**CNC gear measuring center: product brief**

**Who needs it, and why**
- Gear shops that cut and grind small batches. They now send gears out for inspection and wait days for a chart.
- They want a floor-standing machine that holds a gear between centres or on a table, turns it, traces its teeth with a contact probe and charts profile, lead, pitch and runout.

**Work it must take**
- Gears up to 300 mm diameter, module 10 and 150 kg; shafts up to 600 mm between centres.
- Teeth measured over 400 mm of height in one set-up.
- Shafts have 60° centre holes. Customers' styli have M5 threads.
- Small parts are loaded by hand, heavy ones by overhead hoist. Work surface 0.8 to 1.05 m above the floor.

**Performance**
- Repeats within 1 µm on the same tooth.
- A typical gear is fully checked in 15 minutes.

**Place and supplies**
- Inspection room at 20 ± 2 °C, next to running machine tools.
- Floor space 2.0 x 1.25 m, including controls, screen and keyboard when parked; height 2.4 m.
- Up to 3.5 t, the limit of a customer's hoist.
- One 220 V single-phase socket, 10 A. Dry shop air at 7 bar.

**Safety**
- Nothing may drop or run on when power or air fails.
- Running the probe into a part must not wreck the probe.
- Electrical equipment to IEC 60204-1.

**Business**
- 40 machines a year.
- Build cost up to €95,000.
- We build precision machines in small numbers. There is no budget for dies or moulds that serve one part, and two fitters build each machine.

# The design

## What a gear asks of the axes

The largest gear has a tip radius of 150 mm. At module 10 and 20° pressure angle its base radius is 140 x cos 20° = 131.6 mm, so the probe follows the base tangent for √(150² − 131.6²) = 72 mm. Both flanks need ±72 mm. I give the tangential axis X 185 mm, or ±92.5 mm about the table's axis.

The radial axis Y gets 250 mm. It takes the stylus tip from 61 mm past the table's axis to 189 mm outside it, which clears the largest gear by 39 mm. The vertical axis Z gets 470 mm. The table turns without end.

The other load cases are 150 kg on the table, a drive that runs away at peak force, loss of power or air, and a probe driven into the work.

## Which body moves

| Choice | Taken | Alternative | Why it loses |
|---|---|---|---|
| Tangential motion | Measuring column slides | Table slides | 150 kg of work, the spindle and the whole tailstock would ride along |
| Base | Granite block | Ribbed iron casting | Needs a pattern and stress relief, and follows room temperature faster |
| Guides | Size 25 ball rails | Air bearings | Need lapped ways on every axis; the cost aim decides |
| X, Y, Z drives | Linear motors | Ball screws | A 5 mm lead turns at 1200 rpm for 100 mm/s, and the nut wears most where most teeth are traced |
| Table drive | Direct torque motor | Worm gear | Backlash at each reversal |
| Tailstock drive | Self-locking screw | Hand slide | Needs a counterweight and a clamp of its own |

The granite is 1080 x 955 x 610 mm, about 1.7 t, on four levelling isolators. Spindle, X bed and tailstock column stand on it. A separate tube frame holds the upper panels; only soft pleated covers join them to the slides.

Table top is at 922 mm. The lower centre adds 68 mm, the opening 673 mm and the upper centre 92 mm, which puts the raised tailstock arm at 1755 mm. Its column ends at 1995 mm, under a roof at 2134 mm.

## A saddle heavier than its motor can hold

The Z saddle with the radial slide weighs 83.1 kg: 815 N. The motor is rated 210 N, so alone it would need nearly four times its force just to stand still, and would heat the scale beside it. An 82.4 kg steel counterweight leaves about 7 N. It hangs on three 4 mm ropes. Each ends on a 48.5 N/mm spring, so 1 mm of difference in length shifts only about 45 N between ropes.

## Turning and holding the work

The table runs on a crossed roller bearing, 115 x 240 mm. A solid 150 kg gear of 300 mm has ½ x 150 x 0.15² = 1.7 kg m², and table and spindle add about 0.3. The motor's 8.2 N m brings them to 20 rpm in 2.0 x 2.1 / 8.2 = 0.5 s. The encoder reads 0.15 arcsecond, which is 0.11 µm at 150 mm radius; the linear scales read 0.1 µm.

The upper centre sits in a sprung quill with 18 mm of stroke, which presses with 95 to 195 N. A preloaded ball cage guides it without play. The Tr20 x 4 tailstock screw has a lead angle of 4.0°, below the 5.7° friction angle at a coefficient of 0.1, so it holds by itself, and the geared motor's drag adds to that. At a higher friction of 0.13 the screw's efficiency is 0.34, and its 1.6 N m motor still gives 1.6 x 2π / 0.004 x 0.34 = 850 N. Ground spacers under the column and three jack blocks beside its foot bring the two centres into line.

## Runaways, power cuts and crashes

- **Runaway:** peak force over full travel gives X 450 N x 0.185 m = 83 J, Z 211 J and Y 60 J. The dampers take 130, 260 and 87 J. X has the Z axis's type: its motor can push on through the damper's gap and stroke, which makes 91 J, too much for the type on Y.
- **Power or air lost:** spring-set clamps close on the rails. Two on Z hold 1500 N, against 815 N if every rope were gone.
- **Crash:** 400 kg at 100 mm/s, braked with 450 N, needs 4.4 mm. The head gives 2.5 mm. The stylus therefore sits on a plate held by a magnet of about 38 N on three balls. With the balls 33 mm from the centre and the tip 78 mm out, a sideways push tips it off at 38 x 16.5 / 78 = 8 N to 16 N, depending on direction. A push straight along the stylus doesn't; there the head's own travel must do. The arm weighs less than the 59 kg that come off with the radial slide, so 240 N stop it from 100 mm/s within 1.2 mm. Whether the rest of the 2.5 mm covers the control's delay is to be tested.

## Forty machines a year, no dies

| Pieces | Material | Process and what it asks |
|---|---|---|
| Base | Granite | Sawn, drilled, top lapped; threads in bonded stainless inserts |
| Columns, X bed and carriage, Y slide, probe arm, spindle support | Iron GJL-300 | Full-mould casting: the foam pattern is used up, so no pattern is kept. Raised seats with 3 mm stock |
| Saddle, spindle housing, pulley bracket, tailstock carriage and arm | Iron GJL-300 | Sand casting, with 1 to 2.5° draft where the pattern is drawn |
| Tailstock cover | Aluminium A356 | Sand casting |
| Spindle shaft, table, quill sleeve | 42CrMo4 | Turned, ground; the sleeve is hardened first, for its balls |
| Quill; centres | 16MnCr5; tool steel O1 | Turned, hardened, ground |
| End stops, pillar, jack blocks | C45 | Milled |
| Counterweight | S235 | Squared from billet |
| Covers, cabinet | Mostly DC01, 2 mm | Laser, press brake, powder coat; clinch nuts for threads |
| Shutter frame, head sleeve | Aluminium 5052 | Laser, press brake |

The measuring column has 16 mm walls and four rooms between ring ribs. Each room has a 140 x 130 mm hole to let the sand out.

Bought: rails, motors, scales, encoder, table bearing, scanning head, clamps, dampers, drag chains, drives, computer and the console's balanced arm. That arm stands on a post behind the low electrical cabinet, which keeps screen and keyboard within the rectangle that machine and cabinet take up.

## Building order for two fitters

1. Bond inserts, level the granite.
2. Build the spindle on the bench and lower it in.
3. Fit X bed, carriage, column and saddle. Bolt the saddle to the column, fit counterweight and ropes, then the radial slide, and take the bolt out.
4. Erect the tailstock.
5. Lay cables and hoses while the machine is open.
6. Fit frame, skirts, walls and the deck, which is wired on the bench.
7. Fit head, quill and racks; align the tailstock; close panels and roof.
8. Set the wired cabinet beside the machine, land the cables, mount the console.
9. Map errors, and verify on the sphere and a master gear.

## Check against the brief

| Target | Verdict |
|---|---|
| 300 mm, module 10 | Met for room: 378 mm clears the retracted stylus; X gives ±92.5 mm for 72. Turning such gears between centres waits for the work driver, which isn't in the model yet |
| 600 mm between centres | Met: 673 mm |
| 150 kg | Met: table loaded for 181 kg, or 1.8 kN on a bearing rated 135 kN static |
| 400 mm measured | Met: 470 mm |
| 60° centres, M5 styli | Met: both centres have 60° points, the stylus hub M5 threads |
| Work surface 0.8 to 1.05 m | Met: 0.922 m |
| Hoist loading | Missed for want of an offset hook: the tailstock arm stands over the table. A balanced C-hook for 150 kg must come with the machine; its reach under the arm, and its height in the 73 mm left over a 600 mm shaft, are to be worked out |
| Repeat within 1 µm | To be tested |
| 20 ± 2 °C, next to machine tools | Not shown: the drift over 4 °C and what the isolators let through are to be worked out, then the repeat tested in such a room |
| 15 minutes | To be tested; the longest probe move takes about 5 s |
| Charts of profile, lead, pitch and runout | Open: the measuring software must be chosen, and its charts checked on the master gear |
| 2.0 x 1.25 x 2.4 m | Met: about 1.75 x 1.11 x 2.14 m, console parked |
| 3.5 t | Met: 2.95 t |
| 220 V, 10 A | Met: branches sized for 4 and 4.5 A |
| Air at 7 bar | Met: regulated to 6 bar |
| Nothing drops or runs on | Dropping: met, Z is clamped and the tailstock's screw locks itself. Running on: missed for the table, which has no brake and coasts with about 4 J; to be tested for the slides, whose clamps take time to close. The spindle must get a spring-set brake that power holds open; its torque and heat are to be worked out, and the granite's well must go deeper for it, as the 30 mm under the rotor also hold the motor's leads |
| Probe survives a crash | To be tested |
| IEC 60204-1 | To be tested |
| 40 a year, no dies | No dies: met, but the six sand castings need a pattern each, still to be priced. 40 a year: not shown until the two fitters' hours per machine are worked out |
| €95,000 | Not costed; ball rails, full-mould castings, the screw tailstock and folded covers serve it |

Trade-offs I accept, except where a change is named:

- Friction at the lower centre turns small work only, with an estimated 0.06 N m. Probing a light 300 mm gear at 0.5 N asks 0.075 N m, so a driver comes in each machine's kit: a dog clamps the arbor, and its two screws grip a post on the table's M6 holes from both sides, which leaves no play. Starting the heaviest gear asks 1.7 x 2.1 / 0.5 = 7.1 N m, or 94 N on a post 76 mm from the axis.
- The stylus reaches 460 mm above the lower centre. Teeth at the top of a 600 mm shaft need the shaft turned over. At its lowest it is 58 mm above the table, so a gear that lies flat must stand on blocks.
- The work bay has no guard, so that need is missed. An interlocked one must close its open sides until slides and table stand still, and leave only slow hold-to-run moves while open; its form, its lock and the hoist's way in are to be worked out. The console has no mouse tray, which would reach 0.14 m into the bay when parked; the keyboard has a touch pad.
- The Z motor coil and clamps can be reached only with the radial slide off. The saddle then weighs about 24 kg, and the counterweight would pull it up with (82.4 − 24) x 9.81 = 573 N. So a 12 mm shoulder screw, parked on the X carriage, first bolts the saddle to the column; 573 N at 55 mm bends its shoulder with 186 N/mm², and the 8.16 mm root of its M10 thread with 591 N/mm² if the shoulder isn't drawn tight against the column. The screw must therefore be of class 12.9, which yields at about 1080 N/mm².

Still open; the model that follows has none of these changes yet:

- Holding up release: bay guard, spindle brake, C-hook.
- Needed by the first delivery: the work driver's dog and post, and the measuring software.

design.py (build123d, millimetres) builds the pieces and their assembly, and ends with product, the parts list, where each made piece names the folder of its shop programs. Its other words: bodies: what moves as one, the first standing still; joins: how the copies of a body hold; joints: a tree, each at 0 in the pose drawn; stops: copies that meet at the end of a range; loops: pins that close a linkage; couples: gears, screws, belts and cables; springs: their two ends; cables: drawn only; order: each copy with the way it comes from, and how far; show: about six seconds of the product at work; slings: cloth or cord fast to two bodies; yearly: how many are made in a year; spec: the ratings, loads, sizes and flows of such a product; drives: what moves each axis; tools: tool points with their payload; unit: two parts of one bought reducer or screw; harnesses: wires and cables with their ends, holds and runs, cut to length. Part 1 of 13:

FILE: design.py
"""CNC gear measuring center: granite base, rotary table C, linear-motor axes X, Y and Z, driven tailstock."""
import math
from collections import defaultdict
from dataclasses import dataclass
from functools import cache
from itertools import pairwise

from build123d import *


# ---------------------------------------------------------------- Sizes
# Enclosure; the origin is its front left corner on the floor
WIDTH, DEPTH, HEIGHT = 1140, 1015, 2134
BAY_X, BAY_Y = 512, 552  # the two walls of the work bay
CORNER = 155  # cut corner at the table
SKIRT_Z, WAIST_Z, PANEL_TOP, CAP_Z = 50, 600, 2013, 2016
BEVEL_Z, BEVEL = 2059, 71
SHEET, BEND_R, LIP, TOP_LIP, SEAM = 2, 2, 25, 55, 3
FRONT_RETURN, LEFT_RETURN, CORNER_RETURN = 127, 121, 135
SERVICE_SLOT_L = 30
PANEL_H = PANEL_TOP - WAIST_Z
WALL_FOOT_Z = 780  # lower edge of the bay's walls under the deck
DECK_Z, MAT = 892, 3
PROBE_WINDOW_Y, PROBE_WINDOW_Z = (70, 500), (912, 1517)
TAIL_WINDOW_W, TAIL_WINDOW_Z = 168, (1063, 1905)
POCKET_X, POCKET_W, POCKET_Z, POCKET_SLOPE = 341, 256, 750, 60
PAD_W, PAD_D, PAD_T = 80, 72, 10
PILLAR_W, PILLAR_T, PILLAR_FOOT, PILLAR_HEAD, PILLAR_OFFSET = 36, 30, 124, 78, 21  # under the indicator pad
TUBE, TUBE_WALL, FRAME_INSET, FRAME_FOOT_T = 30, 3, 45, 8  # cover frame
RIVET_HOLE_D, RIVET_HEAD_T = 9, 1.5  # rivet nuts M6
PORT_Y, PORT_Z, PORT_W, PORT_H = 495, 645, 76, 60  # cable way from the cabinet
DEVICE_HOLE, DEVICE_DEPTH = 22.3, 43  # 22 mm panel devices

# Granite
GRANITE_INSET, GRANITE_CORNER, GRANITE_Z, GRANITE_TOP = 30, 180, 80, 690
INSERTS = {6: (14, 20), 8: (16, 25), 10: (20, 30), 16: (30, 45), 24: (40, 60)}  # thread: outside, length
BOND_GAP = 0.2
STANDOFF_D, STANDOFF_SET, BOSS_THREAD = 16, 30, 15
MOTOR_WELL_D, MOTOR_WELL_H, GROOVE_L, GROOVE_W, GROOVE_H, LIFT_HOLE_D, GRANITE_CHAMFER = 180, 45, 90, 80, 80, 50, 8
LIFT_YS, LIFT_Z, LIFT_CAP_D = (260, 830), 440, 64  # either side of the centre of mass
STAY_YS, STAY_Z, STAY_D, STAY_L, STAY_STUD, STAY_ACCESS_D = (400, 930), 388, 40, 35, 20, 18  # rubber mounts that keep the cabinet from tipping

# Castings and fits
STOCK, LEAST_DRAFT, DRAFT, POCKET_DRAFT, CAST_R, SPOT_FACE = 3, 1, 1.5, 2.5, 5, 2
SHOULDER_W, SHOULDER_RISE = 6, 4  # the datum edge beside one rail and its blocks
PRESS, BALL_PRESS, SLIP, CLOSE = 0.02, 0.03, 0.02, 0.004  # on the diameter; a close fit is ground to its mate
LEAD_IN = 0.8
DOWEL_D, DOWEL_L, DOWEL_SET, DIAMOND_LAND = 8, 24, 14, 1.5
ROOT_R, HARD_R = 3, 0.5  # the least inside corners of castings and of hardened pieces
RELIEF_W, RELIEF_FLOOR, RELIEF_DEPTH = 2.5, 1, 0.6  # the wheel's run-out at a ground seat

# Rotary table
AXIS_X, AXIS_Y = 295, 315
TABLE_D, TABLE_Z, TABLE_T, TABLE_TURN = 300, 922, 34, 48
TABLE_HOLE_RADII = (76, 101.5, 127)
TABLE_THREAD, TABLE_THREAD_L = 6, 14  # for the sphere's stand, drivers and fixtures
CENTRE_PILOT, CENTRE_PILOT_L = 42, 8
CENTRE_FLANGE_D, CENTRE_FLANGE_T, CENTRE_CIRCLE, CENTRE_D, CENTRE_H = 112, 15, 82, 30, 68
CENTRE_ANGLE = 60
SUPPORT_W, SUPPORT_H, SUPPORT_BORE, SPIGOT_D, SPIGOT_H = 296, 120, 232, 244, 5
HOUSING_D, HOUSING_FLANGE_D, SEAT_FLANGE_D, SPINDLE_BORE, TABLE_PILOT = 256, 294, 226, 40, 60
HOUSING_BORE, HOUSING_WELL, HOUSING_FLOOR = 120, 192, 18
BEARING_BORE, BEARING_D, BEARING_B, BEARING_SEAT = 115, 240, 28, 36
ENCODER_BORE, ENCODER_D, ENCODER_H = 90, 170, 40
ROTOR_BORE, STATOR_D, STATOR_H, STATOR_DROP = 72, 115, 50, 130
ROTOR_PILOT, ROTOR_PILOT_L, ROTOR_HUB_L = 66, 5, 52
GLAND_T, GLAND_GAP = 10, 0.5  # the stator stands out of its seat, so that the gland clamps it
SHAFT_FLANGE_T, SHAFT_THREAD, SEAT_EXIT_D, SHAFT_WASHER_T, TABLE_PILOT_L = 14, 80, 24, 3, 9

PROBE_Y, PROBE_Z = 307, 1065
X_TRAVEL, Y_TRAVEL, Z_TRAVEL, TAIL_TRAVEL, QUILL_STROKE = (-84.5, 100.5), (-143, 107), (-85, 385), (-118, 530), 18
RAIL_W, RAIL_H, RAIL_WAIST, RAIL_PITCH, RAIL_SINK = 23, 22, 16.6, 60, 9  # rail 25
BLOCK_W, BLOCK_H, BLOCK_L, BLOCK_BODY, BLOCK_GAP, BLOCK_HOLES, NIPPLE_Z = 48, 40, 84, 58, 5.5, 35, 31  # square block 25
TRACK_H, TRACK_PLATE, TRACK_PITCH, AIR_GAP, COIL_PITCH = 8.2, 4.5, 48, 0.5, 50
SCALE_W, SCALE_H, SCALE_ENDS, READER_L, READER_W, READER_OFFSET, READER_HOLES = 28.2, 18, 138, 56, 16, 23.1, 40
LANE_W, LANE_DEPTH, LANE_R, LANE_ENDS = 14, 7, 6.5, 50  # milled under a read head's screws
SEAT_PAD, BUFFER_D, BUFFER_BORE, BUFFER_H, BUFFER_STRETCH, STOP_FOOT_T, STOP_POST_H = 5, 20, 12, 30, 0.4, 4, 24
LIMIT_L, LIMIT_W, LIMIT_H, LIMIT_GAP = 26, 22, 24, 2
BRAKE_W, BRAKE_L, BRAKE_CAP_D, BRAKE_CAP_L, BRAKE_HOLES, BRAKE_SHIM = 75, 35, 22, 21, 20, 5  # rail clamp 25
SLIM_BRAKE_L, PUSH_IN_D, PUSH_IN_L = 56, 9, 14
AIR_L, AIR_W, AIR_PORT_Z, AIR_INLET_D, SWITCH_THREAD, SWITCH_H = 90, 40, 105, 14, 10, 55
COLUMN_X, CARRIAGE_Y = 800, 550
BED_W, BED_L, BED_T, EYE_THREAD = 340, 690, 40, 12
STOP_TOE, STOP_FOOT, STOP_R, X_STOP_W, X_STOP_T, X_STOP_H = 70, 25, 10, 64, 20, 80
Z_STOP_W, Z_STOP_T, Z_STOP_H, FORK_W, FORK_T, FORK_GAP, FORK_FLOOR = 100, 25, 75, 184, 45, 100, 30  # the lower Z stop and the forked upper one
Y_STOP_W, Y_STOP_T, Y_STOP_H, Y_DAMPER_Z, STRIKER_X, STRIKER_T, STRIKER_H = 60, 20, 34, 18.5, -97, 23, 31
REAR_STOP_W, REAR_STOP_H, REAR_STOP_DROP, REAR_DAMPER_DROP = 90, 140, 28, 76  # from its screws
DAMPER_FLOOR, DAMPER_GAP, Z_DAMPER_SPANS = 4, 2, (144, 52)
STRAP_W, STRAP_T, STRAP_PITCH, STRAP_OFFSET = 24, 8, 69, 22  # transport lock
SADDLE_BOLT_D, SADDLE_BOLT_L, SADDLE_BOLT_THREAD, SADDLE_BOLT_THREAD_L, SADDLE_BOLT_HEAD = 12, 80, 10, 16, (18, 9)  # a shoulder screw
CARRIAGE_W, CARRIAGE_L, CARRIAGE_T, CARRIAGE_LAND = 380, 400, 40, 41
COLUMN_Y, COLUMN_W, COLUMN_D, COLUMN_H, COLUMN_WALL, FOOT_T = 480, 300, 230, 1010, 16, 35
SADDLE_H, SADDLE_W, SADDLE_T, SADDLE_RISE, CABLE_GROOVE_X = 290, 310, 30, 90, 52
SLIDE_X, SLIDE_L, SLIDE_FRONT, SLIDE_H, SLIDE_BACK_T = 860, 546, 135, 65, 15
SLIDE_NOSE = 10  # room for the wiper before the front stop
KEY_HOLE_D = 11
SLIDE_BANDS = (-115, -78), (88, 130)  # where the slide's back plate takes its screws
ARM_L, ARM_RISE, ARM_FLANGE_T, ARM_FLANGE_Y, ARM_RIBS, ARM_RIB_T = 376, 45, 15, (-104, 86), (0, 78), 12
ARM_FLANGE_L, ARM_KNEE, ARM_LUG = 222, 130, 24
HEAD_X, HEAD_W, HEAD_L = 455, 80, 140
MOUNT_T, MOUNT_BORE, LEAD_WAY_D = 15, 36, 14
SLEEVE_X, SLEEVE_W, SLEEVE_H, SLEEVE_L = 451, 94, 96, 270
PLATE_W, PLATE_T, PLATE_GROOVE, PLATE_CONE, HUB_D, HUB_L, STYLUS_L = 82, 8, 3.5, 16, 26, 24, 30
HUB_LOCK_D, HUB_LOCK_WELL = 5, 7
HUB_SHANK_D, HUB_SHANK_L, HUB_LOCK_L = 12, 14, 10
MAGNET_D, MAGNET_T = 15, 5  # about 38 N: the plate tips off at 8 to 16 N on the stylus
KEEPER_D, KEEPER_T, SEAT_BALL_D, SEAT_CIRCLE = 30, 3, 6, 66
MAGNET_GAP = 0.2  # only the balls bear
PULLEY_D, PULLEY_W, PULLEY_RISE, ROPE_D, ROPE_WAY, ROPE_OFFSETS = 180, 50, 120, 4, 5.5, (-17, 0, 17)
EAR_GAP, EAR_T, EAR_BOSS, AXLE_D, AXLE_THREAD, AXLE_HEAD, AXLE_FLATS = 72, 16, 50, 20, 16, (30, 8), 24
WEIGHT_W, WEIGHT_D, WEIGHT_H, WEIGHT_Z, ROD_D, ROD_SPAN, ROD_SEAT = 220, 140, 360, 1305, 30, 160, 12
WEIGHT_CHAMFER, ROD_WAYS, BUSH_D, BUSH_L, CLAMP_L, CLAMP_W, CLAMP_R, STOP_D, STOP_L = 5, (34, 32), 38, 20, 80, 26, 3, 8, 15
CLAMP_H, BUSH_SLOT_L, BUSH_SLOT_PLAY = 25, 32, 0.1
HITCH_L, HITCH_H, HITCH_GAP, HITCH_BRIDGE, HITCH_R, HITCH_WAY = 92, 76, 60, 14, 4.5, 8
ROPE_STUD_D, ROPE_STUD_L, ROPE_STUD_THREAD, ROPE_STUD_THREAD_L, ROPE_STUD_GRIP, TAKE_UP = 7.5, 110, 6, 48, 45, 12
DIE_SPRING_HOLE, DIE_SPRING_OD, DIE_SPRING_ID, DIE_SPRING_FREE, DIE_SPRING_FITTED = 16, 15.4, 8.4, 38, 32.5  # 270 N on each rope
GUARD_W, GUARD_GAP, GUARD_FOOT, WEIGHT_BUFFER_D, WEIGHT_BUFFER_H, COLUMN_ROOM_H = 44, 2, 46, 50, 40, 224

# Shutter and pleated covers
SHUTTER_X, SHUTTER_W, SHUTTER_OPEN, SHUTTER_D, SHUTTER_Z, SHUTTER_H = 517, 164, 118, 32, 816, 804
SHUTTER_TOP_D, SHUTTER_SLOT_L, SHUTTER_STAY_W, SHUTTER_STAY_LEG = 45, 10, 70, 38
COLLAR_H, WIPER_W, COLLAR_SET = 118, 114, 3
WIPER_T, WIPER_BITE = 0.5, 0.3
X_COVER_Y, X_COVER_Z = (66, 546), (797, 1633)
TAIL_COVER_W, TAIL_COVER_Z = 210, (1000, 1975)
GUIDE_LEG, GUIDE_D, GUIDE_LIP, SHUTTER_LIP, END_D = 16, 24, 11, 14, 34
FOLD_D, END_PLATE_T, EAR_W, EAR_D, EAR_SPAN = 18, 4, 16, 10, 108

# Tailstock
TAIL_Z, TAIL_W, TAIL_H, TAIL_NOSE, TAIL_NOSE_D = 1225, 158, 50, 22, 110  # underside of the arm
TAIL_ROOT_H, TAIL_ROOT_Y, TAIL_EDGE_R = 103, 241, 6
TAIL_WALL, TAIL_FLOOR, TAIL_RIB = 18, 12, 24
HOOD_W, HOOD_BAND, HOOD_H, HOOD_TOP_W, HOOD_WALL, HOOD_SWEEP = 162, 13, 51, 86, 5, 45
HOOD_END, ROCKER_W, ROCKER_H = TAIL_ROOT_Y - 0.5, 22, 30
UPPER_TIP, UPPER_D, UPPER_NECK_D, UPPER_NECK_L = 92, 40, 26, 18
QUILL_SET = QUILL_STROKE / 2  # the work holds the quill this far off its shoulder
QUILL_FLANGE_D, QUILL_FLANGE_T, QUILL_CIRCLE = 70, 15, 58
QUILL_D, QUILL_L, QUILL_DROP, QUILL_SEAT_D, QUILL_KEY = 32, 82, 31, 48, 4
QUILL_HEAD_D, QUILL_HEAD_L, CAP_PILOT_L = 39, 25, 4
CAGE_BALL, CAGE_L, CAGE_ROWS, CAGE_BALLS, CAGE_STEP = 4, 45, 6, 12, 2
QUILL_BORE = QUILL_D + 2 * CAGE_BALL
QUILL_SHOULDERS, QUILL_BEARING_BORE, QUILL_BEARING_D, QUILL_BEARING_B = (8, 44), 12, 24, 6  # bearings 71901
SPRING_D, SPRING_WIRE, SPRING_SEAT, SPRING_L, SPRING_FREE, SPRING_COILS = 30, 2.8, 60, 36, 61.5, 5.5  # 145 N on the work, 95 to 195 over the stroke
SENSOR_D, SENSOR_L, SENSOR_FLAT, SENSOR_SPOT, SENSOR_TURN, CAP_H = 8, 40, 33, 18, 20, 28
TAIL_COLUMN_Y, TAIL_COLUMN_W, TAIL_COLUMN_D, TAIL_COLUMN_H, TAIL_SPACER_T = 660, 260, 220, 1290, 15
TAIL_CARRIAGE_Z, TAIL_CARRIAGE_L, TAIL_CARRIAGE_T = 1280, 290, 30
TAIL_FOOT_W, TAIL_EYE_THREAD, TAIL_RIBS = 356, 16, (260, 470, 675, 875, 1080)
JACK_L, JACK_T, JACK_H, JACK_GAP, JACK_Z, JACK_THREAD, JACK_SCREW_L = 84, 24, 45, 4, 33, 8, 40
CHANNEL_W, CHANNEL_D, NUT_D, NUT_HOUSING_W, NUT_HOUSING_H, NUT_HOUSING_BACK = 140, 35, 36, 76, 40, 26
TAIL_LIMIT_RISE, TAIL_POST_OFFSET, NUT_HOUSING_LUG = 12, 50, 62
LEAD_Y, LEAD_Z, LEAD_L, LEAD_D, LEAD, SUPPORT_AXIS, GEAR_MOTOR_Z = 655, 1060, 840, 20, 4, 28, 955

# Racks and calibration sphere
RACK_X, RACK_Z, RACK_W, RACK_D, RACK_H = 15, 1319, 38, 99, 620
RACK_SLOT, RACK_PITCH, RACK_SLOTS, RACK_T, RACK_PLAY = 79, 104, 6, 3, 1
SMALL_RACK_X, SMALL_RACK_Z, SMALL_RACK_W, SMALL_RACK_H, SMALL_RACK_T = 108, 1398, 50, 212, 6
STAND_X, STAND_Y, STAND_W = 372, 514, 62
THUMB_D, THUMB_H, THUMB_L, THUMB_GRIP = 12, 22, 25, 15
STAND_L, STAND_STEP, STAND_H = 118, 18, 66
WEDGE_L, WEDGE_W, WEDGE_H, WEDGE_CREST, WEDGE_TOE = 92, 36, 68, 6, 8
SPHERE_D, SPHERE_REACH, STEM_THREAD, STEM_THREAD_L = 20, 68, 8, 14
KEY_T, KEY_NECK, KEY_L, KEY_SPAN, LOOP_KEY_L, LOOP_KEY_SPAN = 14, 38, 142, 88, 170, 72

# Side cabinet
CABINET_X, CABINET_Y, CABINET_Z, CABINET_W, CABINET_D, CABINET_H = -565, 364, 38, 560, 663, 650
NOSE_X, NOSE = 382, 161  # the front runs out at 45 degrees toward the machine's cut corner
DOOR_H, DOOR_RETURN, HINGE_GAP, HINGE_L, HINGE_OUT = 551, 80, 4, 500, 3.5
DOOR_LIP, JAMB_Y, PULL_W, PULL_H = 18, -120, 80, 36
LOCK_D, LOCK_X, CAM_L, CAM_W, CAM_T, CAM_SQUARE, DOOR_SEAL_W, DOOR_SEAL_T = 14, 24, 45, 16, 3, 8, 10, 4
SIDE_SEAM, CATCH_Z, CATCH_REACH, CABINET_DUCT_L, BACKPLATE_RISE, BACKPLATE_BOSS_D = 30, 460, 25, 440, 15, 20
CABINET_RIM, FLOOR_T, FOOT_H = 35, 3, 28
HATCH_X, HATCH_Y, HATCH_W, HATCH_D, LID_SLIDE, HOOK_L, HOOK_ANGLE = 275, 330, 430, 540, 14, 300, 30  # service opening under the mat
FAN_W, FAN_CUT = 148, 124
SPARE_PORT_D = 40
COMPUTER_W, COMPUTER_D, COMPUTER_H = 175, 400, 360
BACKPLATE_W, BACKPLATE_H, BACKPLATE_Y, BACKPLATE_Z = 560, 500, 720, 335
MODULE_ROW, RAIL_ROW, DUCT_ROWS, PANEL_DUCT_L = 150, -90, (10, -190), 460  # heights on the backplate
DIN_W, DIN_H, DIN_L, DIN_X = 35, 7.5, 266, 59  # rail TH35
MODULE_H, CASE_H, DRIVE_W, DRIVE_D, DRIVE_PITCH, SINK_D = 168, 143, 40, 168, 52, 51
CONTROLLER_W, CONTROLLER_D, SUPPLY_W, SUPPLY_D = 70, 150, 56, 125
TIER_RISE, ROCKER_D, CONTACT_W, CONTACT_H, MAIN_BLOCK_W, MAIN_BLOCK_H = 16, 14, 30, 38, 45, 44
SOCKET_MOUTHS = {  # width, height, depth: IEC 60320 C14, IEC 60603-7, USB, HDMI type A, IEC 60807-3, IEC 60603-13, and headers for pluggable terminal blocks
    "C13": (24.5, 16.5, 17), "RJ45": (11.9, 6.9, 13), "USB-A": (12.5, 5.1, 9), "HDMI": (14, 4.6, 9), "D-sub 9": (17, 8.4, 6), "D-sub 15": (25.3, 8.4, 6),
    "IDC 16": (25.4, 6.4, 6.5), **{f"pluggable {pitch} {poles}": (pitch * poles + 0.5, h, depth) for pitch, h, depth in ((5.08, 8.6, 8), (3.81, 7.3, 6))
                                   for poles in range(2, 6)}}
DOOR_SWITCH_W, DOOR_SWITCH_L, DOOR_SWITCH_GAP = 40, 66, 8
BOARD_W, BOARD_H, BOARD_T, BOARD_RISE, BOARD_MARGIN, TERMINAL_INSET = 200, 100, 1.6, 12, 5, 6  # interface board

# Console
POST_X, POST_W, POST_D, POST_WALL, POST_Z, POST_TOP = -260, 100, 80, 4, 60, 1335
POST_BACK_HOLES = {8: 30, 22: 90}  # diameter: depth under the top
BACKING_H, BACKING_T, POST_SCREW_SPAN = 640, 10, 556  # a plate from the cabinet's floor to its top takes the post's moment
ACCESS_D, NUT_PLATE_W, NUT_PLATE_H, NUT_PLATE_T, ARM_PLATE_H, ARM_PLATE_T = 16, 88, 160, 12, 150, 8
SWING_REACH, SWIVEL_REACH, ARM_TURN, CONSOLE_TURN, MONITOR_TURN, BRACKET_W = 42, 86, -2, 10, 3, 50
BEAM_L, BEAM_DROOP, BEAM_W, LINK_DROP, SHOULDER_H = 462, 40, 66, 50, 95
BEAM_ROWS = ((-55, 58, -30, 18), (-25, 80, -66, 38), (40, 88, -84, 46), (130, 84, -80, 44), (280, 72, -58, 36), (420, 72, -62, 34), (480, 68, -56, 30),
             (505, 54, -30, 14))  # from the shoulder: distance, width, underside, top
RISER_Z, RISER_W, RISER_H, RISER_FRONT, RISER_FOOT_W = 1010, 64, 470, 50, 110
MONITOR_W, MONITOR_H, MONITOR_T, MONITOR_Z, SCREEN_W, SCREEN_H = 406, 334, 40, 1420, 376, 301
TRAY_W, TRAY_D, TRAY_T, TRAY_TILT, HANDLE_L = 430, 335, 6, 8, 270
KEYBOARD_W, KEYBOARD_D, KEY_PITCH = 390, 205, 19
LEAD_HOLE_D, LEAD_HOLE_Z, GROMMET_BORE = 40, (1130, 450), 11  # into the post and into the cabinet

# Cable runs
TRUNK_X, TRUNK_Y, TRUNK_Z = 84, 940, 722
DUCT_W, DUCT_WALL, DUCT_PITCH, REAR_DUCT_X, LEFT_DUCT_Y = 60, 2, 20, (120, 1000), (665, 895)
CHAIN_X, CHAIN_Y, TAIL_CHAIN_X, BRACKET_T = 1040, 137, 133, 3
LANES, LANE_PITCH, COMB_T, MOUNT_W, MOUNT_H = 4, 13, 2, 20, 5  # cables lie side by side, each kind tied to its own tooth or bridge
Z_LIMIT_LANE, TAIL_RETURN, TAIL_CARRIER_DROP = 55, 37, 115  # from the middle of a chain, and from the carrier's screws

# Screws: head diameter, head height, key
HEADS = {
    "ISO4762": {3: (5.5, 3, 2.5), 4: (7, 4, 3), 5: (8.5, 5, 4), 6: (10, 6, 5), 8: (13, 8, 6), 10: (16, 10, 8), 12: (18, 12, 10), 16: (24, 16, 14)},
    "ISO7380": {3: (5.7, 1.65, 2), 4: (7.6, 2.2, 2.5), 5: (9.5, 2.75, 3), 6: (10.5, 3.3, 4)},
}
CAP, BUTTON = HEADS
CLEARANCE = {3: 3.4, 4: 4.5, 5: 5.5, 6: 6.6, 8: 9, 10: 11, 12: 13.5, 16: 17.5}
CLINCH = {3: (4.2, 6.3, 1.5), 4: (5.4, 7.9, 2), 5: (6.4, 8.7, 2), 6: (8.7, 11, 4)}  # self-clinching nuts: shank, body, height
STUD_D, STUD_L, STUD_INSET, EARTH_NUT_H, EARTH_WASHER_T, BOARD_POST_D = 6, 16, 16, 5.2, 0.7, 4.2
GREASE_FITTING_L = 16.7
RING_T = 0.8  # ring terminal M6, DIN 46234

RIGHT, LEFT, BACK, FRONT, UP, DOWN = (1, 0, 0), (-1, 0, 0), (0, 1, 0), (0, -1, 0), (0, 0, 1), (0, 0, -1)
STANDING, HANGING = (Align.CENTER, Align.CENTER, Align.MIN), (Align.CENTER, Align.CENTER, Align.MAX)
CUT, FLIP = Mode.SUBTRACT, Rot(180, 0, 0)


# ---------------------------------------------------------------- Places and screw patterns
def facing(point, normal, along=None):
    """A place whose z axis is the normal; on an upright face its y axis points up."""
    along = along or (Vector(UP).cross(Vector(normal)) if normal[0] or normal[1] else RIGHT)
    return Location(Plane(point, x_dir=along, z_dir=normal))


def pair(apart, middle=0):
    return middle - apart / 2, middle + apart / 2


def row(count, pitch, middle=0):
    return [middle + (k - (count - 1) / 2) * pitch for k in range(count)]


def grid(at, xs, ys, z=0):
    return [at * Pos(x, y, z) for x in xs for y in ys]


def circle_of(at, diameter, count, z=0, start=0):
    return [at * Rot(0, 0, start + 360 * k / count) * Pos(diameter / 2, 0, z) for k in range(count)]


SCREW_PLACES = defaultdict(list)


class Screws:
    """Like screws at one joint. Each mouth lies on the tapped face, z toward the head, which bears grip above it in a counterbore sink deep."""

    def __init__(self, d, length, grip, mouths, sink=0, head=CAP):
        self.d, self.length, self.grip, self.mouths, self.sink, self.head = d, length, grip, mouths, sink, head
        self.sink_d = math.ceil(HEADS[head][d][0] + 1)
        places = SCREW_PLACES[head, d, length]
        self.names = [f"{screw_name(head, d, length)}-{len(places) + k + 1}" for k in range(len(mouths))]
        places += [mouth * Pos(0, 0, grip) for mouth in mouths]


def screw_name(head, d, length):
    return f"{'Cap' if head == CAP else 'Button'} screw M{d}x{length}"


CLINCH_PLACES, CLINCHED = defaultdict(list), defaultdict(dict)


def clinch(host, *groups, some=slice(None), sheet=SHEET):
    """Self-clinching nuts in the far face of the sheet that the screws go into."""
    for screws in groups:
        clinch_at(host, screws.d, screws.mouths[some], sheet)


def clinch_at(host, d, mouths, sheet=SHEET):
    places = CLINCH_PLACES[d]
    for mouth in mouths:
        places.append(mouth * Pos(0, 0, -sheet) * FLIP)
        CLINCHED[host][f"Clinch nut M{d}-{len(places)}"] = places[-1]


BONDS = []


def bond(at, rings=2):
    """An earth screw with its lock washer and ring terminals on bare metal; the wires leave along x."""
    BONDS.append(Screws(STUD_D, 10, EARTH_WASHER_T + rings * RING_T, [at], head=BUTTON))
    return BONDS[-1]


DOWEL_PLACES, DIAMOND_PLACES = [], []


class Dowels:
    """A round and a diamond pin that locate a joint: pressed into the face at each mouth, and a slip fit in the piece that is set on it."""

    def __init__(self, host, mouths):
        self.host, self.mouths = host, mouths
        first, second = (mouth * Pos(0, 0, -DOWEL_SET) for mouth in mouths)
        DOWEL_PLACES.append(first)
        DIAMOND_PLACES.append(Location(Plane(second.position, x_dir=second.position - first.position, z_dir=second.z_axis.direction)))
        self.names = [f"{kind} pin-{len(DOWEL_PLACES)}" for kind in ("Dowel", "Diamond")]


@dataclass(frozen=True)
class Relief:
    """The groove between a seat of diameter d and its shoulder at z. Way is the side along z on which the seat lies; side is -1 in a bore."""
    d: float
    z: float
    way: int
    side: int = 1


@dataclass(frozen=True)
class LinearMotor:
    force: int
    peak: int
    track_w: int
    track_holes: int
    coil_l: int
    coil_w: int
    coil_holes: int
    thread: int


LARGE_MOTOR, SMALL_MOTOR = LinearMotor(210, 450, 80, 72, 146, 77, 50, 5), LinearMotor(120, 240, 50, 42, 143, 53, 30, 4)


@dataclass(frozen=True)
class Damper:
    """Joules are those of each stroke, and of one emergency stop."""
    d: int
    length: int
    stroke: int
    thread: int
    joules: tuple


SMALL_DAMPER, LARGE_DAMPER = Damper(34, 30, 14, 6, (48, 87)), Damper(40, 35, 16, 8, (82, 130))


class Way:
    """Two rails and four blocks. The origin lies on the rails' seat under the middle of the blocks, x along the travel.

    Sensed is the leading corner of the face that trips the limit switches, which stand beside it toward +y. Each block is greased from its outer end,
    along the rail. The seats run out past the rails, and the earth wire is screwed to the first one there, unless it has a place of its own.
    """

    def __init__(self, at, travel, rail, span, pitch, plate, sensed, runout=20, bond_end=1, bond_at=None):
        self.at, self.travel, self.rail, self.span, self.plate = at, travel, rail, span, plate
        self.middle, self.stroke, self.seat = sum(travel) / 2, travel[1] - travel[0], rail + 2 * runout
        self.top = at * Pos(0, 0, BLOCK_H)
        self.rails = grid(at, [self.middle], pair(span))
        self.blocks = [place * Rot(0, 0, turn) for x, turn in zip(pair(pitch), (180, 0)) for place in grid(at, [x], pair(span))]
        self.nipples = [b * facing((BLOCK_L / 2, 0, NIPPLE_Z), RIGHT) for b in self.blocks]
        self.bond = bond(bond_at or at * facing((self.middle + bond_end * (rail + runout) / 2, -span / 2, 0), UP, BACK))
        self.rail_screws = Screws(6, 25, RAIL_H - RAIL_SINK, grid(at, row(rail // RAIL_PITCH + 1, RAIL_PITCH, self.middle), pair(span)))
        self.block_screws = Screws(6, 20, 13, [p for b in self.blocks for p in grid(b, pair(BLOCK_HOLES), pair(BLOCK_HOLES), BLOCK_H)], plate - 13)
        self.limits = grid(at, (travel[0] - sensed[0], travel[1] + sensed[0]), [sensed[1] + LIMIT_GAP + LIMIT_W / 2], sensed[2])
        self.limit_screws = Screws(4, 25, LIMIT_H - 6, [p for limit in self.limits for p in grid(limit, pair(14), [5])], 6)


class MotorWay(Way):
    """A way with a linear motor between its rails and a sealed scale. Coil, scale and read head are set off along it to where a key reaches their screws."""

    def __init__(self, at, travel, rail, span, pitch, plate, motor, track, measures, scale_y, sensed_rail=0, coil_x=0, scale_x=0, reader_x=0, **more):
        super().__init__(at, travel, rail, span, pitch, plate, ((pitch + BLOCK_BODY) / 2, pair(span)[sensed_rail] + BLOCK_W / 2, 0), **more)
        self.motor, self.track, self.measures, self.scale_y = motor, track, measures, scale_y
        self.track_at, self.coil_at = at * Pos(self.middle + coil_x, 0), at * Pos(coil_x, 0)
        self.scale_at, self.reader_at = at * Pos(self.middle + scale_x, scale_y), at * Pos(reader_x, scale_y - READER_OFFSET)
        self.lane_at, self.lane = self.reader_at * Pos(self.middle, 0, -LANE_DEPTH), self.stroke + READER_HOLES + LANE_ENDS
        self.track_screws = Screws(motor.thread, 12, TRACK_PLATE, grid(self.track_at, row(track // TRACK_PITCH, TRACK_PITCH), pair(motor.track_holes)), head=BUTTON)
        self.coil_screws = Screws(motor.thread, 16, 10.5, grid(self.top, row(3, COIL_PITCH, coil_x), pair(motor.coil_holes)), plate - 10.5)
        self.scale_screws = Screws(4, 25, SCALE_H, grid(self.scale_at, pair(measures + 115), [3]))
        self.reader_screws = Screws(4, 25, SCALE_H, grid(self.reader_at * Pos(0, 0, SCALE_H) * FLIP, pair(READER_HOLES), [0]))
        self.spacer_screws = Screws(5, 20, 9, grid(self.reader_at, pair(READER_HOLES / 2), [0], BLOCK_H), plate - 9)

    def stops(self, length, damper):
        """Where the dampers are seated that a member of this length meets past each end of the travel; x points away from it."""
        return circle_of(self.at * Pos(self.middle, 0), length + self.stroke + 2 * (DAMPER_GAP + damper.length), 2)


@dataclass(frozen=True)
class Link:
    inside_h: int
    inside_w: int
    h: int
    w: int
    pitch: int
    bracket: int
    thread: int
    screw: int
    lanes: tuple
    tie: int  # from the screws to the ties on the comb's teeth
    comb_h: float


LARGE_LINK = Link(25, 57, 35, 73, 46, 40, 6, 16, tuple(row(LANES, LANE_PITCH)), 14, 6.5)
SMALL_LINK = Link(18, 37, 23, 48, 31, 30, 4, 12, tuple(row(LANES, 8.5)), 11, 5)


class Chain:
    """A drag chain with so many links in its two straights. The origin lies under the fixed end's pivot; x runs toward the loop, z across to the
    moving end, which stands ahead of the fixed one. Under is what its screws clamp besides its own floor and the comb on it."""

    def __init__(self, link, at, radius, links, ahead, screw=None, under=0):
        self.link, self.at, self.radius, self.links, self.ahead = link, at, radius, links, ahead
        self.height, self.run, self.floor = 2 * radius + link.h, (links * link.pitch + ahead) / 2, (link.h - link.inside_h) / 2
        self.holes = pair(link.inside_w - 2 * link.thread - 2)
        self.screws = Screws(link.thread, screw or link.screw, self.floor + COMB_T + under, grid(at, [-link.bracket / 2], self.holes, -under), head=BUTTON)
        self.carrier = at * Pos(ahead - link.bracket / 2, 0, self.height)
        self.moving_screws = Screws(link.thread, link.screw, self.floor + COMB_T, grid(self.carrier * FLIP, [0], self.holes), head=BUTTON)
        self.combs = [end * Pos(0, 0, self.floor) for end in (at * Pos(-link.bracket / 2, 0), self.carrier * FLIP)]
        self.length = links * link.pitch + math.pi * radius


@dataclass(frozen=True)
class RailDevice:
    """A case for the rail: its wires enter above and below, in one tier or more, and their screws lie in the shoulders beside its nose."""
    w: float
    h: float
    shoulder: float
    nose_h: float
    depth: float
    poles: int
    tiers: int = 1

    def tier_h(self, tier):
        return self.h - tier * (self.h - self.nose_h) / self.tiers

    def mouths(self, side, tier):
        """Where the wires enter, from the left."""
        return [facing((x, side * self.tier_h(tier) / 2, self.shoulder - 12 + tier * TIER_RISE), (0, side, 0), RIGHT) for x in row(self.poles, self.w / self.poles)]


END_STOP, TERMINAL, FILTER = RailDevice(6, 44, 24, 24, 37, 1), RailDevice(5.2, 64, 31, 24, 49.5, 1, 2), RailDevice(25, 90, 60, 60, 90, 3)
BREAKER, CONTACTOR, SAFETY_RELAY = RailDevice(35.6, 85, 51.5, 45, 75.5, 2), RailDevice(45, 58, 58.5, 35, 80.5, 5), RailDevice(22.5, 100, 54, 46, 122.5, 4, 3)


@dataclass(frozen=True)
class Socket:
    """A socket in the face of a bought unit, named after its plug; its pins stand along the x axis of its place."""
    kind: str
    at: Location


def upright(kind, x, y):
    return Socket(kind, Pos(x, y) * Rot(0, 0, 90))


DRIVE_SOCKETS = {"supply": upright("pluggable 5.08 3", -9.5, -56), "logic": upright("pluggable 5.08 5", -9.5, -29), "motor": upright("pluggable 5.08 4", -9.5, 5),
                 "bus in": upright("RJ45", 9.5, -58), "bus out": upright("RJ45", 9.5, -38), "feedback": upright("D-sub 15", 9.5, 2)}
TABLE_DRIVE_SOCKETS = DRIVE_SOCKETS | {"supply": upright("pluggable 5.08 2", -9.5, -56), "hall": upright("pluggable 3.81 5", -9.5, 34)}
CONTROLLER_SOCKETS = {"board": Socket("IDC 16", Pos(-18, -58)), "bus out": upright("RJ45", -18, -30), "head": upright("D-sub 9", -18, 20),
                      "supply": upright("pluggable 5.08 5", 18, -52), "overtravel": upright("pluggable 3.81 2", 18, -28), "network": upright("RJ45", 18, 20)}
SUPPLY_SOCKETS = {"supply": upright("pluggable 5.08 3", -14, -46), "output": upright("pluggable 5.08 2", 14, -46)}
COMPUTER_SOCKETS = {"mains": Socket("C13", Pos(-45, 77)), **{name: Socket(kind, Pos(x, y, 1)) for name, kind, x, y in (
    ("network", "RJ45", -33, 185), ("printer", "USB-A", -33, 230), ("controller", "RJ45", -33, 325),
    ("spare", "USB-A", -57, 250), ("keyboard", "USB-A", -57, 275), ("video", "HDMI", -57, 300))}}
MONITOR_SOCKETS = {"mains": Socket("C13", Pos(-146, 0)), "video": Socket("HDMI", Pos(84, 1))}
COMPUTER_REAR, MONITOR_UNDER = facing((0, COMPUTER_D / 2, 0), BACK), facing((0, 55 - MONITOR_H / 2, 16), FRONT)


class Pleats:
    """A flat pleated cover from one body to the next, z along it and y into the machine. Its end plates are screwed on by ears behind the folds."""

    def __init__(self, bodies, start, end, inward, width, folds, ears, plate=None):
        run = Vector(end) - Vector(start)
        self.bodies, self.length, self.width, self.folds, self.ears = bodies, run.length, width, folds, ears
        self.plate = plate or width
        self.at = Location(Plane(start, x_dir=Vector(inward).cross(run), z_dir=run))
        ends = self.at, self.at * Pos(0, 0, self.length) * Rot(0, 180, 0)
        self.screws = [Screws(4, 8, END_PLATE_T, grid(at, ears, [(FOLD_D + EAR_D) / 2]), head=BUTTON) for at in ends]


# Base
GRANITE_AT = Pos(GRANITE_INSET, GRANITE_INSET, GRANITE_Z)
LIFT_HOLES = [facing((GRANITE_INSET, y, LIFT_Z), LEFT) for y in LIFT_YS]
LIFT_CAPS = [facing((x, y, LIFT_Z), way) for x, way in ((0, LEFT), (WIDTH, RIGHT)) for y in LIFT_YS]  # the bars go through the skirts
STAYS = [facing((GRANITE_INSET, y, STAY_Z), LEFT) for y in STAY_YS]
ISOLATORS = [Pos(x, y, GRANITE_Z) for x, y in ((190, 190), (WIDTH - 120, 100), (WIDTH - 120, DEPTH - 100), (120, DEPTH - 100))]

# Rotary table; the screws in what turns, and those of the motors, are set with threadlocker
SUPPORT_AT = Pos(AXIS_X, AXIS_Y, GRANITE_TOP)
HOUSING_AT = SUPPORT_AT * Pos(0, 0, SUPPORT_H)
BEARING_AT = HOUSING_AT * Pos(0, 0, BEARING_SEAT)
INNER_RING_AT = BEARING_AT * Rot(0, 0, TABLE_TURN)
SHAFT_AT = INNER_RING_AT * Pos(0, 0, BEARING_B)
TABLE_AT = SHAFT_AT * Pos(0, 0, SHAFT_FLANGE_T)
LOWER_CENTRE_AT = TABLE_AT * Pos(0, 0, TABLE_T - CENTRE_FLANGE_T)
ENCODER_AT = HOUSING_AT * Pos(0, 0, -ENCODER_H)
STATOR_AT = HOUSING_AT * Pos(0, 0, -STATOR_DROP)
TORQUE_MOTOR_AT = STATOR_AT * Pos(0, 0, STATOR_H) * FLIP  # its leads leave downward
ROTOR_HUB_AT = STATOR_AT * Pos(0, 0, STATOR_H + 2 - ROTOR_PILOT_L) * Rot(0, 0, TABLE_TURN) * FLIP
BEARING_PORT = BEARING_AT * facing((0, HOUSING_D / 2 - 1, BEARING_B / 2), BACK)
MOTOR_SEAT_EXIT = HOUSING_AT * facing((-95, 0, -52), LEFT)
ENCODER_OUTLET = MOTOR_SEAT_EXIT * Pos(0, 0, -24)
TABLE_HOLES = [at for r in TABLE_HOLE_RADII for at in circle_of(TABLE_AT, 2 * r, 3, TABLE_T)]
SUPPORT_SCREWS = Screws(16, 100, 72, grid(SUPPORT_AT, pair(246), pair(246)), SUPPORT_H - 72)
HOUSING_SCREWS = Screws(8, 30, 16, circle_of(HOUSING_AT, 274, 6))
SUPPORT_BOND = bond(HOUSING_AT * facing((13 - SUPPORT_W / 2, 92, 0), UP, LEFT))
OUTER_RING_SCREWS = Screws(8, 35, 19.4, circle_of(BEARING_AT, 217, 12), 8.6)
INNER_RING_SCREWS = Screws(8, 20, 5.5, circle_of(SHAFT_AT, 139, 12), 8.5)
ENCODER_SCREWS = Screws(5, 50, ENCODER_H, circle_of(HOUSING_AT * FLIP, 155, 4))
MOTOR_SEAT_SCREWS = Screws(6, 20, 10, circle_of(HOUSING_AT * FLIP, 208, 6, start=15))
GLAND_SCREWS = Screws(5, 20, GLAND_T + GLAND_GAP, circle_of(STATOR_AT * FLIP, 128, 6, -GLAND_GAP))
ROTOR_HUB_SCREWS = Screws(5, 50, 40, circle_of(ROTOR_HUB_AT, 55, 4), ROTOR_HUB_L - 40)
TABLE_SCREWS = Screws(8, 25, 10, circle_of(TABLE_AT, CENTRE_CIRCLE, 6, start=30), 9)
CENTRE_SCREWS = Screws(8, 16, 6, circle_of(LOWER_CENTRE_AT, CENTRE_CIRCLE, 6), 9)

# Measuring axes
X_WAY = MotorWay(facing((COLUMN_X, CARRIAGE_Y, GRANITE_TOP + BED_T), UP, BACK), X_TRAVEL, rail=620, span=250, pitch=300, plate=CARRIAGE_T,
                 motor=LARGE_MOTOR, track=384, measures=320, scale_y=80, coil_x=55, scale_x=-65, reader_x=-115)
Z_WAY = MotorWay(facing((COLUMN_X, COLUMN_Y, PROBE_Z + SADDLE_RISE), FRONT, UP), Z_TRAVEL, rail=800, span=250, pitch=200, plate=SADDLE_T,
                 motor=LARGE_MOTOR, track=672, measures=520, scale_y=80, scale_x=80, reader_x=80, bond_end=-1)

SLIDE_AT = Pos(SLIDE_X + (sum(Y_TRAVEL) - SLIDE_NOSE) / 2, PROBE_Y, PROBE_Z + ARM_RISE + BLOCK_H)
SLIDE_END = SLIDE_AT * facing((SLIDE_L / 2, 0, 20), RIGHT)
Y_WAY = MotorWay(facing((SLIDE_X, PROBE_Y, SLIDE_AT.position.Z), DOWN, RIGHT), Y_TRAVEL, rail=530, span=112, pitch=160, plate=ARM_FLANGE_T,
                 motor=SMALL_MOTOR, track=432, measures=320, scale_y=119, sensed_rail=1, reader_x=-12, runout=3, bond_at=SLIDE_END * Pos(72, 0) * Rot(0, 0, 90))
BED_AT = X_WAY.at * Pos(X_WAY.middle, 0)
# Each end stop takes its motor's peak force over the whole travel: X 83 J on 130, Z 211 J on 2 x 130, Y 60 J on 87. The moving member meets the dampers,
# on the motor's line or on both sides of it, and the blocks stay on their rails over the dampers' stroke.
X_STOPS, Z_STOPS = X_WAY.stops(CARRIAGE_L, LARGE_DAMPER), Z_WAY.stops(SADDLE_H, LARGE_DAMPER)
FORK_AT = Z_STOPS[0] * Pos(FORK_T / 2, 0) * Rot(0, 0, -90)
Y_STOP_AT, STRIKER_AT = Y_WAY.stops(-2 * STRIKER_X, SMALL_DAMPER)[1], Y_WAY.top * Pos(STRIKER_X + STRIKER_T / 2, 0)
X_DAMPERS = [at * facing((0, 0, BLOCK_H + CARRIAGE_T / 2), LEFT) for at in X_STOPS]
Z_DAMPERS = [at * facing((0, y, BLOCK_H + SADDLE_T / 2), LEFT) for at, span in zip(Z_STOPS, Z_DAMPER_SPANS) for y in pair(span)]
Y_DAMPERS = [Y_STOP_AT * facing((0, 0, Y_DAMPER_Z), LEFT), SLIDE_END * Pos(0, -REAR_DAMPER_DROP) * FLIP]
# The transport strap is parked on the carriage. For shipping it swings about its inner screw, and the other screw goes into the rear X stop.
STRAP_AT = X_WAY.top * Pos(CARRIAGE_L / 2 - 20, STRAP_OFFSET + STRAP_PITCH / 2, CARRIAGE_T)
STRAP_ANCHOR = Pos(X_STOP_T / 2, STRAP_OFFSET, X_STOP_H)
# The saddle's bolt is parked on the carriage too. Before the Y slide comes off, it goes through the saddle, which stands at zero, into the column.
SADDLE_LOCK_AT, SADDLE_BOLT_AT = Z_WAY.at * Pos(-132, -70), X_WAY.top * Pos(CARRIAGE_L / 2 - 20, -60, CARRIAGE_T)
BED_EYES = [BED_AT * Pos(x, y, -SEAT_PAD) for x, y in zip(pair(BED_L - 60), pair(140))]
CARRIAGE_EYES = grid(X_WAY.top, pair(CARRIAGE_L - 40), [0], CARRIAGE_T)
COLUMN_AT = Pos(COLUMN_X, COLUMN_Y, GRANITE_TOP + BED_T + BLOCK_H + CARRIAGE_T)
SADDLE_Y = COLUMN_Y - BLOCK_H - SADDLE_T
ROPE_Y = SADDLE_Y + SADDLE_T / 2
WEIGHT_SETBACK = ROPE_Y + PULLEY_D - COLUMN_Y
PROBE_ARM_AT = Pos(HEAD_X + HEAD_L, PROBE_Y, PROBE_Z)
HEAD_LEAD_WAY, COIL_LEAD_WAY = PROBE_ARM_AT * facing((0, 0, 0), LEFT), Y_WAY.top * Pos(90, 0) * FLIP
HEAD_AT = facing((HEAD_X, PROBE_Y, PROBE_Z), LEFT)
SLEEVE_AT = facing((SLEEVE_X, PROBE_Y, PROBE_Z), RIGHT)
COLLAR_AT = facing((SLIDE_AT.position.X - SLIDE_L / 2, PROBE_Y, PROBE_Z), LEFT)
WIPER_FRAMES = [facing((SHUTTER_X + COLLAR_SET, PROBE_Y, PROBE_Z), LEFT), COLLAR_AT * Rot(0, 180, 0) * Pos(0, 0, WIPER_T)]
WIPER_AT = WIPER_FRAMES[1] * Pos(0, 0, -WIPER_T)
# Spring-set rail clamps hold each axis while the drives are off; the two on Z hold 1500 N, against 815 N of saddle without its ropes
X_BRAKE_AT, Y_BRAKE_AT = X_WAY.at * Pos(-82, -X_WAY.span / 2), Y_WAY.at * Pos(-6, Y_WAY.span / 2)
Z_BRAKES = grid(Z_WAY.at, pair(BRAKE_L + BRAKE_CAP_L + 1, -BRAKE_CAP_L / 2), [-Z_WAY.span / 2])
AIR_UNIT_AT, AIR_INLET_AT = facing((1072, DEPTH, 1050), BACK), facing((1045, DEPTH, GRANITE_TOP + AIR_PORT_Z), BACK)  # outside the rear corner panel
BRAKE_VALVE_AT = Pos(565, 790, GRANITE_TOP)
VALVE_OUTLETS = [BRAKE_VALVE_AT * facing((x, -AIR_L / 2, AIR_PORT_Z), FRONT) for x in row(4, AIR_W / 4)]
VALVE_INLET, VALVE_SOCKET = BRAKE_VALVE_AT * facing((0, AIR_L / 2, AIR_PORT_Z), BACK), BRAKE_VALVE_AT * Pos(0, -AIR_L / 4, AIR_PORT_Z + 55)
PRESSURE_SWITCH_AT = BRAKE_VALVE_AT * Pos(0, AIR_L / 4, AIR_PORT_Z + AIR_W / 2)
PULLEY_BRACKET_AT = COLUMN_AT * Pos(0, 0, COLUMN_H)
PULLEY_AT = PULLEY_BRACKET_AT * facing((0, WEIGHT_SETBACK - PULLEY_D / 2, PULLEY_RISE), RIGHT)
PULLEY_BEARINGS = [PULLEY_AT * Pos(0, 0, z) for z in (-PULLEY_W / 2, PULLEY_W / 2 - 12)]
PULLEY_WASHERS = [PULLEY_AT * Pos(0, 0, z) for z in (-EAR_GAP / 2, PULLEY_W / 2)]
PULLEY_HOLES = circle_of(Pos(), 108, 6)
WEIGHT_AT = Pos(COLUMN_X, COLUMN_Y + WEIGHT_SETBACK, WEIGHT_Z)
WEIGHT_EYES = grid(WEIGHT_AT, [0], pair(90), WEIGHT_H)
ROD_FEET = grid(COLUMN_AT, pair(ROD_SPAN), [WEIGHT_SETBACK])
ROD_HEADS = [at * FLIP for at in grid(PULLEY_BRACKET_AT, pair(ROD_SPAN), [WEIGHT_SETBACK])]
COLUMN_ROOMS = row(4, COLUMN_ROOM_H + 12, (FOOT_T + COLUMN_H - 24) / 2)
WEIGHT_BUFFERS = grid(COLUMN_AT, pair(ROD_SPAN), [WEIGHT_SETBACK], COLUMN_ROOMS[0] - COLUMN_ROOM_H / 2) + ROD_HEADS  # 25 and 30 from the weight at the ends of travel
# Two round bushes on the first rod guide the weight; a slotted one on the second only keeps it from turning
*WEIGHT_BUSHES, SLOTTED_BUSH_AT = (WEIGHT_AT * Pos(side * ROD_SPAN / 2, 0, z) for side, z in ((-1, 0), (-1, WEIGHT_H - BUSH_L), (1, WEIGHT_H - BUSH_L)))
HITCH_AT, ROPE_CLAMP_AT = Pos(COLUMN_X, ROPE_Y, PROBE_Z + SADDLE_RISE + SADDLE_H / 2), WEIGHT_AT * Pos(0, 0, WEIGHT_H)
ROPE_STOPS, ROPE_STUDS = grid(ROPE_CLAMP_AT, ROPE_OFFSETS, [0]), grid(HITCH_AT, ROPE_OFFSETS, [0], TAKE_UP)
ROPE_SPRINGS = grid(HITCH_AT, ROPE_OFFSETS, [0], HITCH_H - HITCH_BRIDGE - DIE_SPRING_FITTED)
SHUTTER_AT = facing((SHUTTER_X, PROBE_Y, SHUTTER_Z), LEFT)
SHUTTER_BRACKET_AT = Pos(SHUTTER_X, PROBE_Y, COLUMN_AT.position.Z)
SHUTTER_STAY_AT = Pos(COLUMN_X - COLUMN_W / 2 - SEAT_PAD, COLUMN_Y + 50, SHUTTER_Z + SHUTTER_H) * Rot(0, 0, 90)
SHUTTER_STAY_PAD = SHUTTER_STAY_AT * facing((0, 0, -22), BACK)
BED_SCREWS = Screws(10, 40, 22, grid(BED_AT, row(3, 280), pair(310), -BED_T), 18)
X_STOP_SCREWS = Screws(10, 35, 14, [mouth for at in X_STOPS for mouth in grid(at, [15 - STOP_TOE], pair(34))], STOP_FOOT - 14)
Z_STOP_SCREWS = Screws(12, 30, 12, grid(Z_STOPS[1], [15 - STOP_TOE], pair(60)), STOP_FOOT - 12)
FORK_SCREWS = Screws(12, 30, 12, grid(Z_STOPS[0], [14], pair(56)), FORK_FLOOR - 12)
Y_STOP_SCREWS = Screws(8, 40, 26, grid(Y_STOP_AT, [Y_STOP_T / 2], pair(40)), Y_STOP_H - 26)
STRIKER_SCREWS = Screws(8, 30, ARM_FLANGE_T - SPOT_FACE, grid(STRIKER_AT, [0], pair(22)), SPOT_FACE)
REAR_STOP_SCREWS = Screws(10, 25, 9, grid(SLIDE_END, pair(56), [0]), Y_STOP_T - 9)
STRAP_SCREWS = Screws(10, 25, STRAP_T, grid(STRAP_AT, [0], pair(STRAP_PITCH)))
ARM_BOND = bond(PROBE_ARM_AT * facing((ARM_L + ARM_LUG / 2, ARM_FLANGE_Y[0] + 10, ARM_RISE), UP, FRONT), 1)
COLUMN_SCREWS = Screws(12, 55, FOOT_T, grid(COLUMN_AT, pair(COLUMN_W + 42), row(3, 85, COLUMN_D / 2)), SPOT_FACE)
COLUMN_DOWELS = Dowels("X carriage-1", [COLUMN_AT * Pos(x, y) for x, y in zip(pair(COLUMN_W + 42), pair(86, COLUMN_D / 2))])
X_BRAKE_SCREWS, Z_BRAKE_SCREWS, Y_BRAKE_SCREWS = (
    Screws(6, 20, 13, [mouth for at in brakes for mouth in grid(at, pair(BRAKE_HOLES), across, BLOCK_H)], way.plate - 13)
    for way, brakes, across in ((X_WAY, [X_BRAKE_AT], pair(BRAKE_HOLES)), (Z_WAY, Z_BRAKES, pair(BRAKE_HOLES)), (Y_WAY, [Y_BRAKE_AT], [0])))
BRAKE_SCREWS = {X_WAY: X_BRAKE_SCREWS, Z_WAY: Z_BRAKE_SCREWS, Y_WAY: Y_BRAKE_SCREWS}
AIR_UNIT_SCREWS = Screws(5, 12, SHEET, grid(AIR_UNIT_AT * FLIP, pair(28, AIR_L / 4), [0]), head=BUTTON)
BRAKE_VALVE_SCREWS = Screws(6, 16, BRACKET_T, grid(BRAKE_VALVE_AT, [0], pair(AIR_L + 64)), head=BUTTON)
SLIDE_SCREWS = Screws(10, 35, SLIDE_BACK_T - SPOT_FACE, grid(Z_WAY.top, pair(200), row(3, 80), SADDLE_T), SPOT_FACE)
SLIDE_DOWELS = Dowels("Z saddle-1", [Z_WAY.top * Pos(x, y, SADDLE_T) for x, y in zip(pair(200), pair(80))])
READER_KEY_HOLES = [at * Pos(0, 0, SADDLE_T) for at in Z_WAY.spacer_screws.mouths]  # the Z read head is unscrewed through the slide's back plate
HEAD_SCREWS = Screws(5, 20, 9, grid(HEAD_AT, pair(32), pair(48), -HEAD_L), MOUNT_T - 9)
SLEEVE_SCREWS = Screws(4, 8, SHEET, [PROBE_ARM_AT * facing((x + ARM_RIB_T / 2, side * (SLEEVE_W / 2 - SHEET), 0), (0, side, 0))
                                     for x in ARM_RIBS for side in (-1, 1)], head=BUTTON)
COLLAR_SCREWS = Screws(5, 12, 5, grid(COLLAR_AT, pair(60), [128]), 4, BUTTON)
BEZEL_SCREWS, WIPER_SCREWS = (Screws(3, 8, grip, grid(at, pair(WIPER_W - 9), pair(COLLAR_H - 9)), head=BUTTON)
                              for at, grip in ((WIPER_FRAMES[0], SHEET), (WIPER_AT, WIPER_T + SHEET)))
PULLEY_BRACKET_SCREWS = Screws(10, 35, 16, grid(PULLEY_BRACKET_AT, pair(COLUMN_W - 40), (30, COLUMN_D - 25)), SPOT_FACE)
ROPE_GUARD_AT = PULLEY_BRACKET_AT * Pos(0, WEIGHT_SETBACK + ROPE_D / 2 + GUARD_GAP, PULLEY_BRACKET_SCREWS.grip + SPOT_FACE)
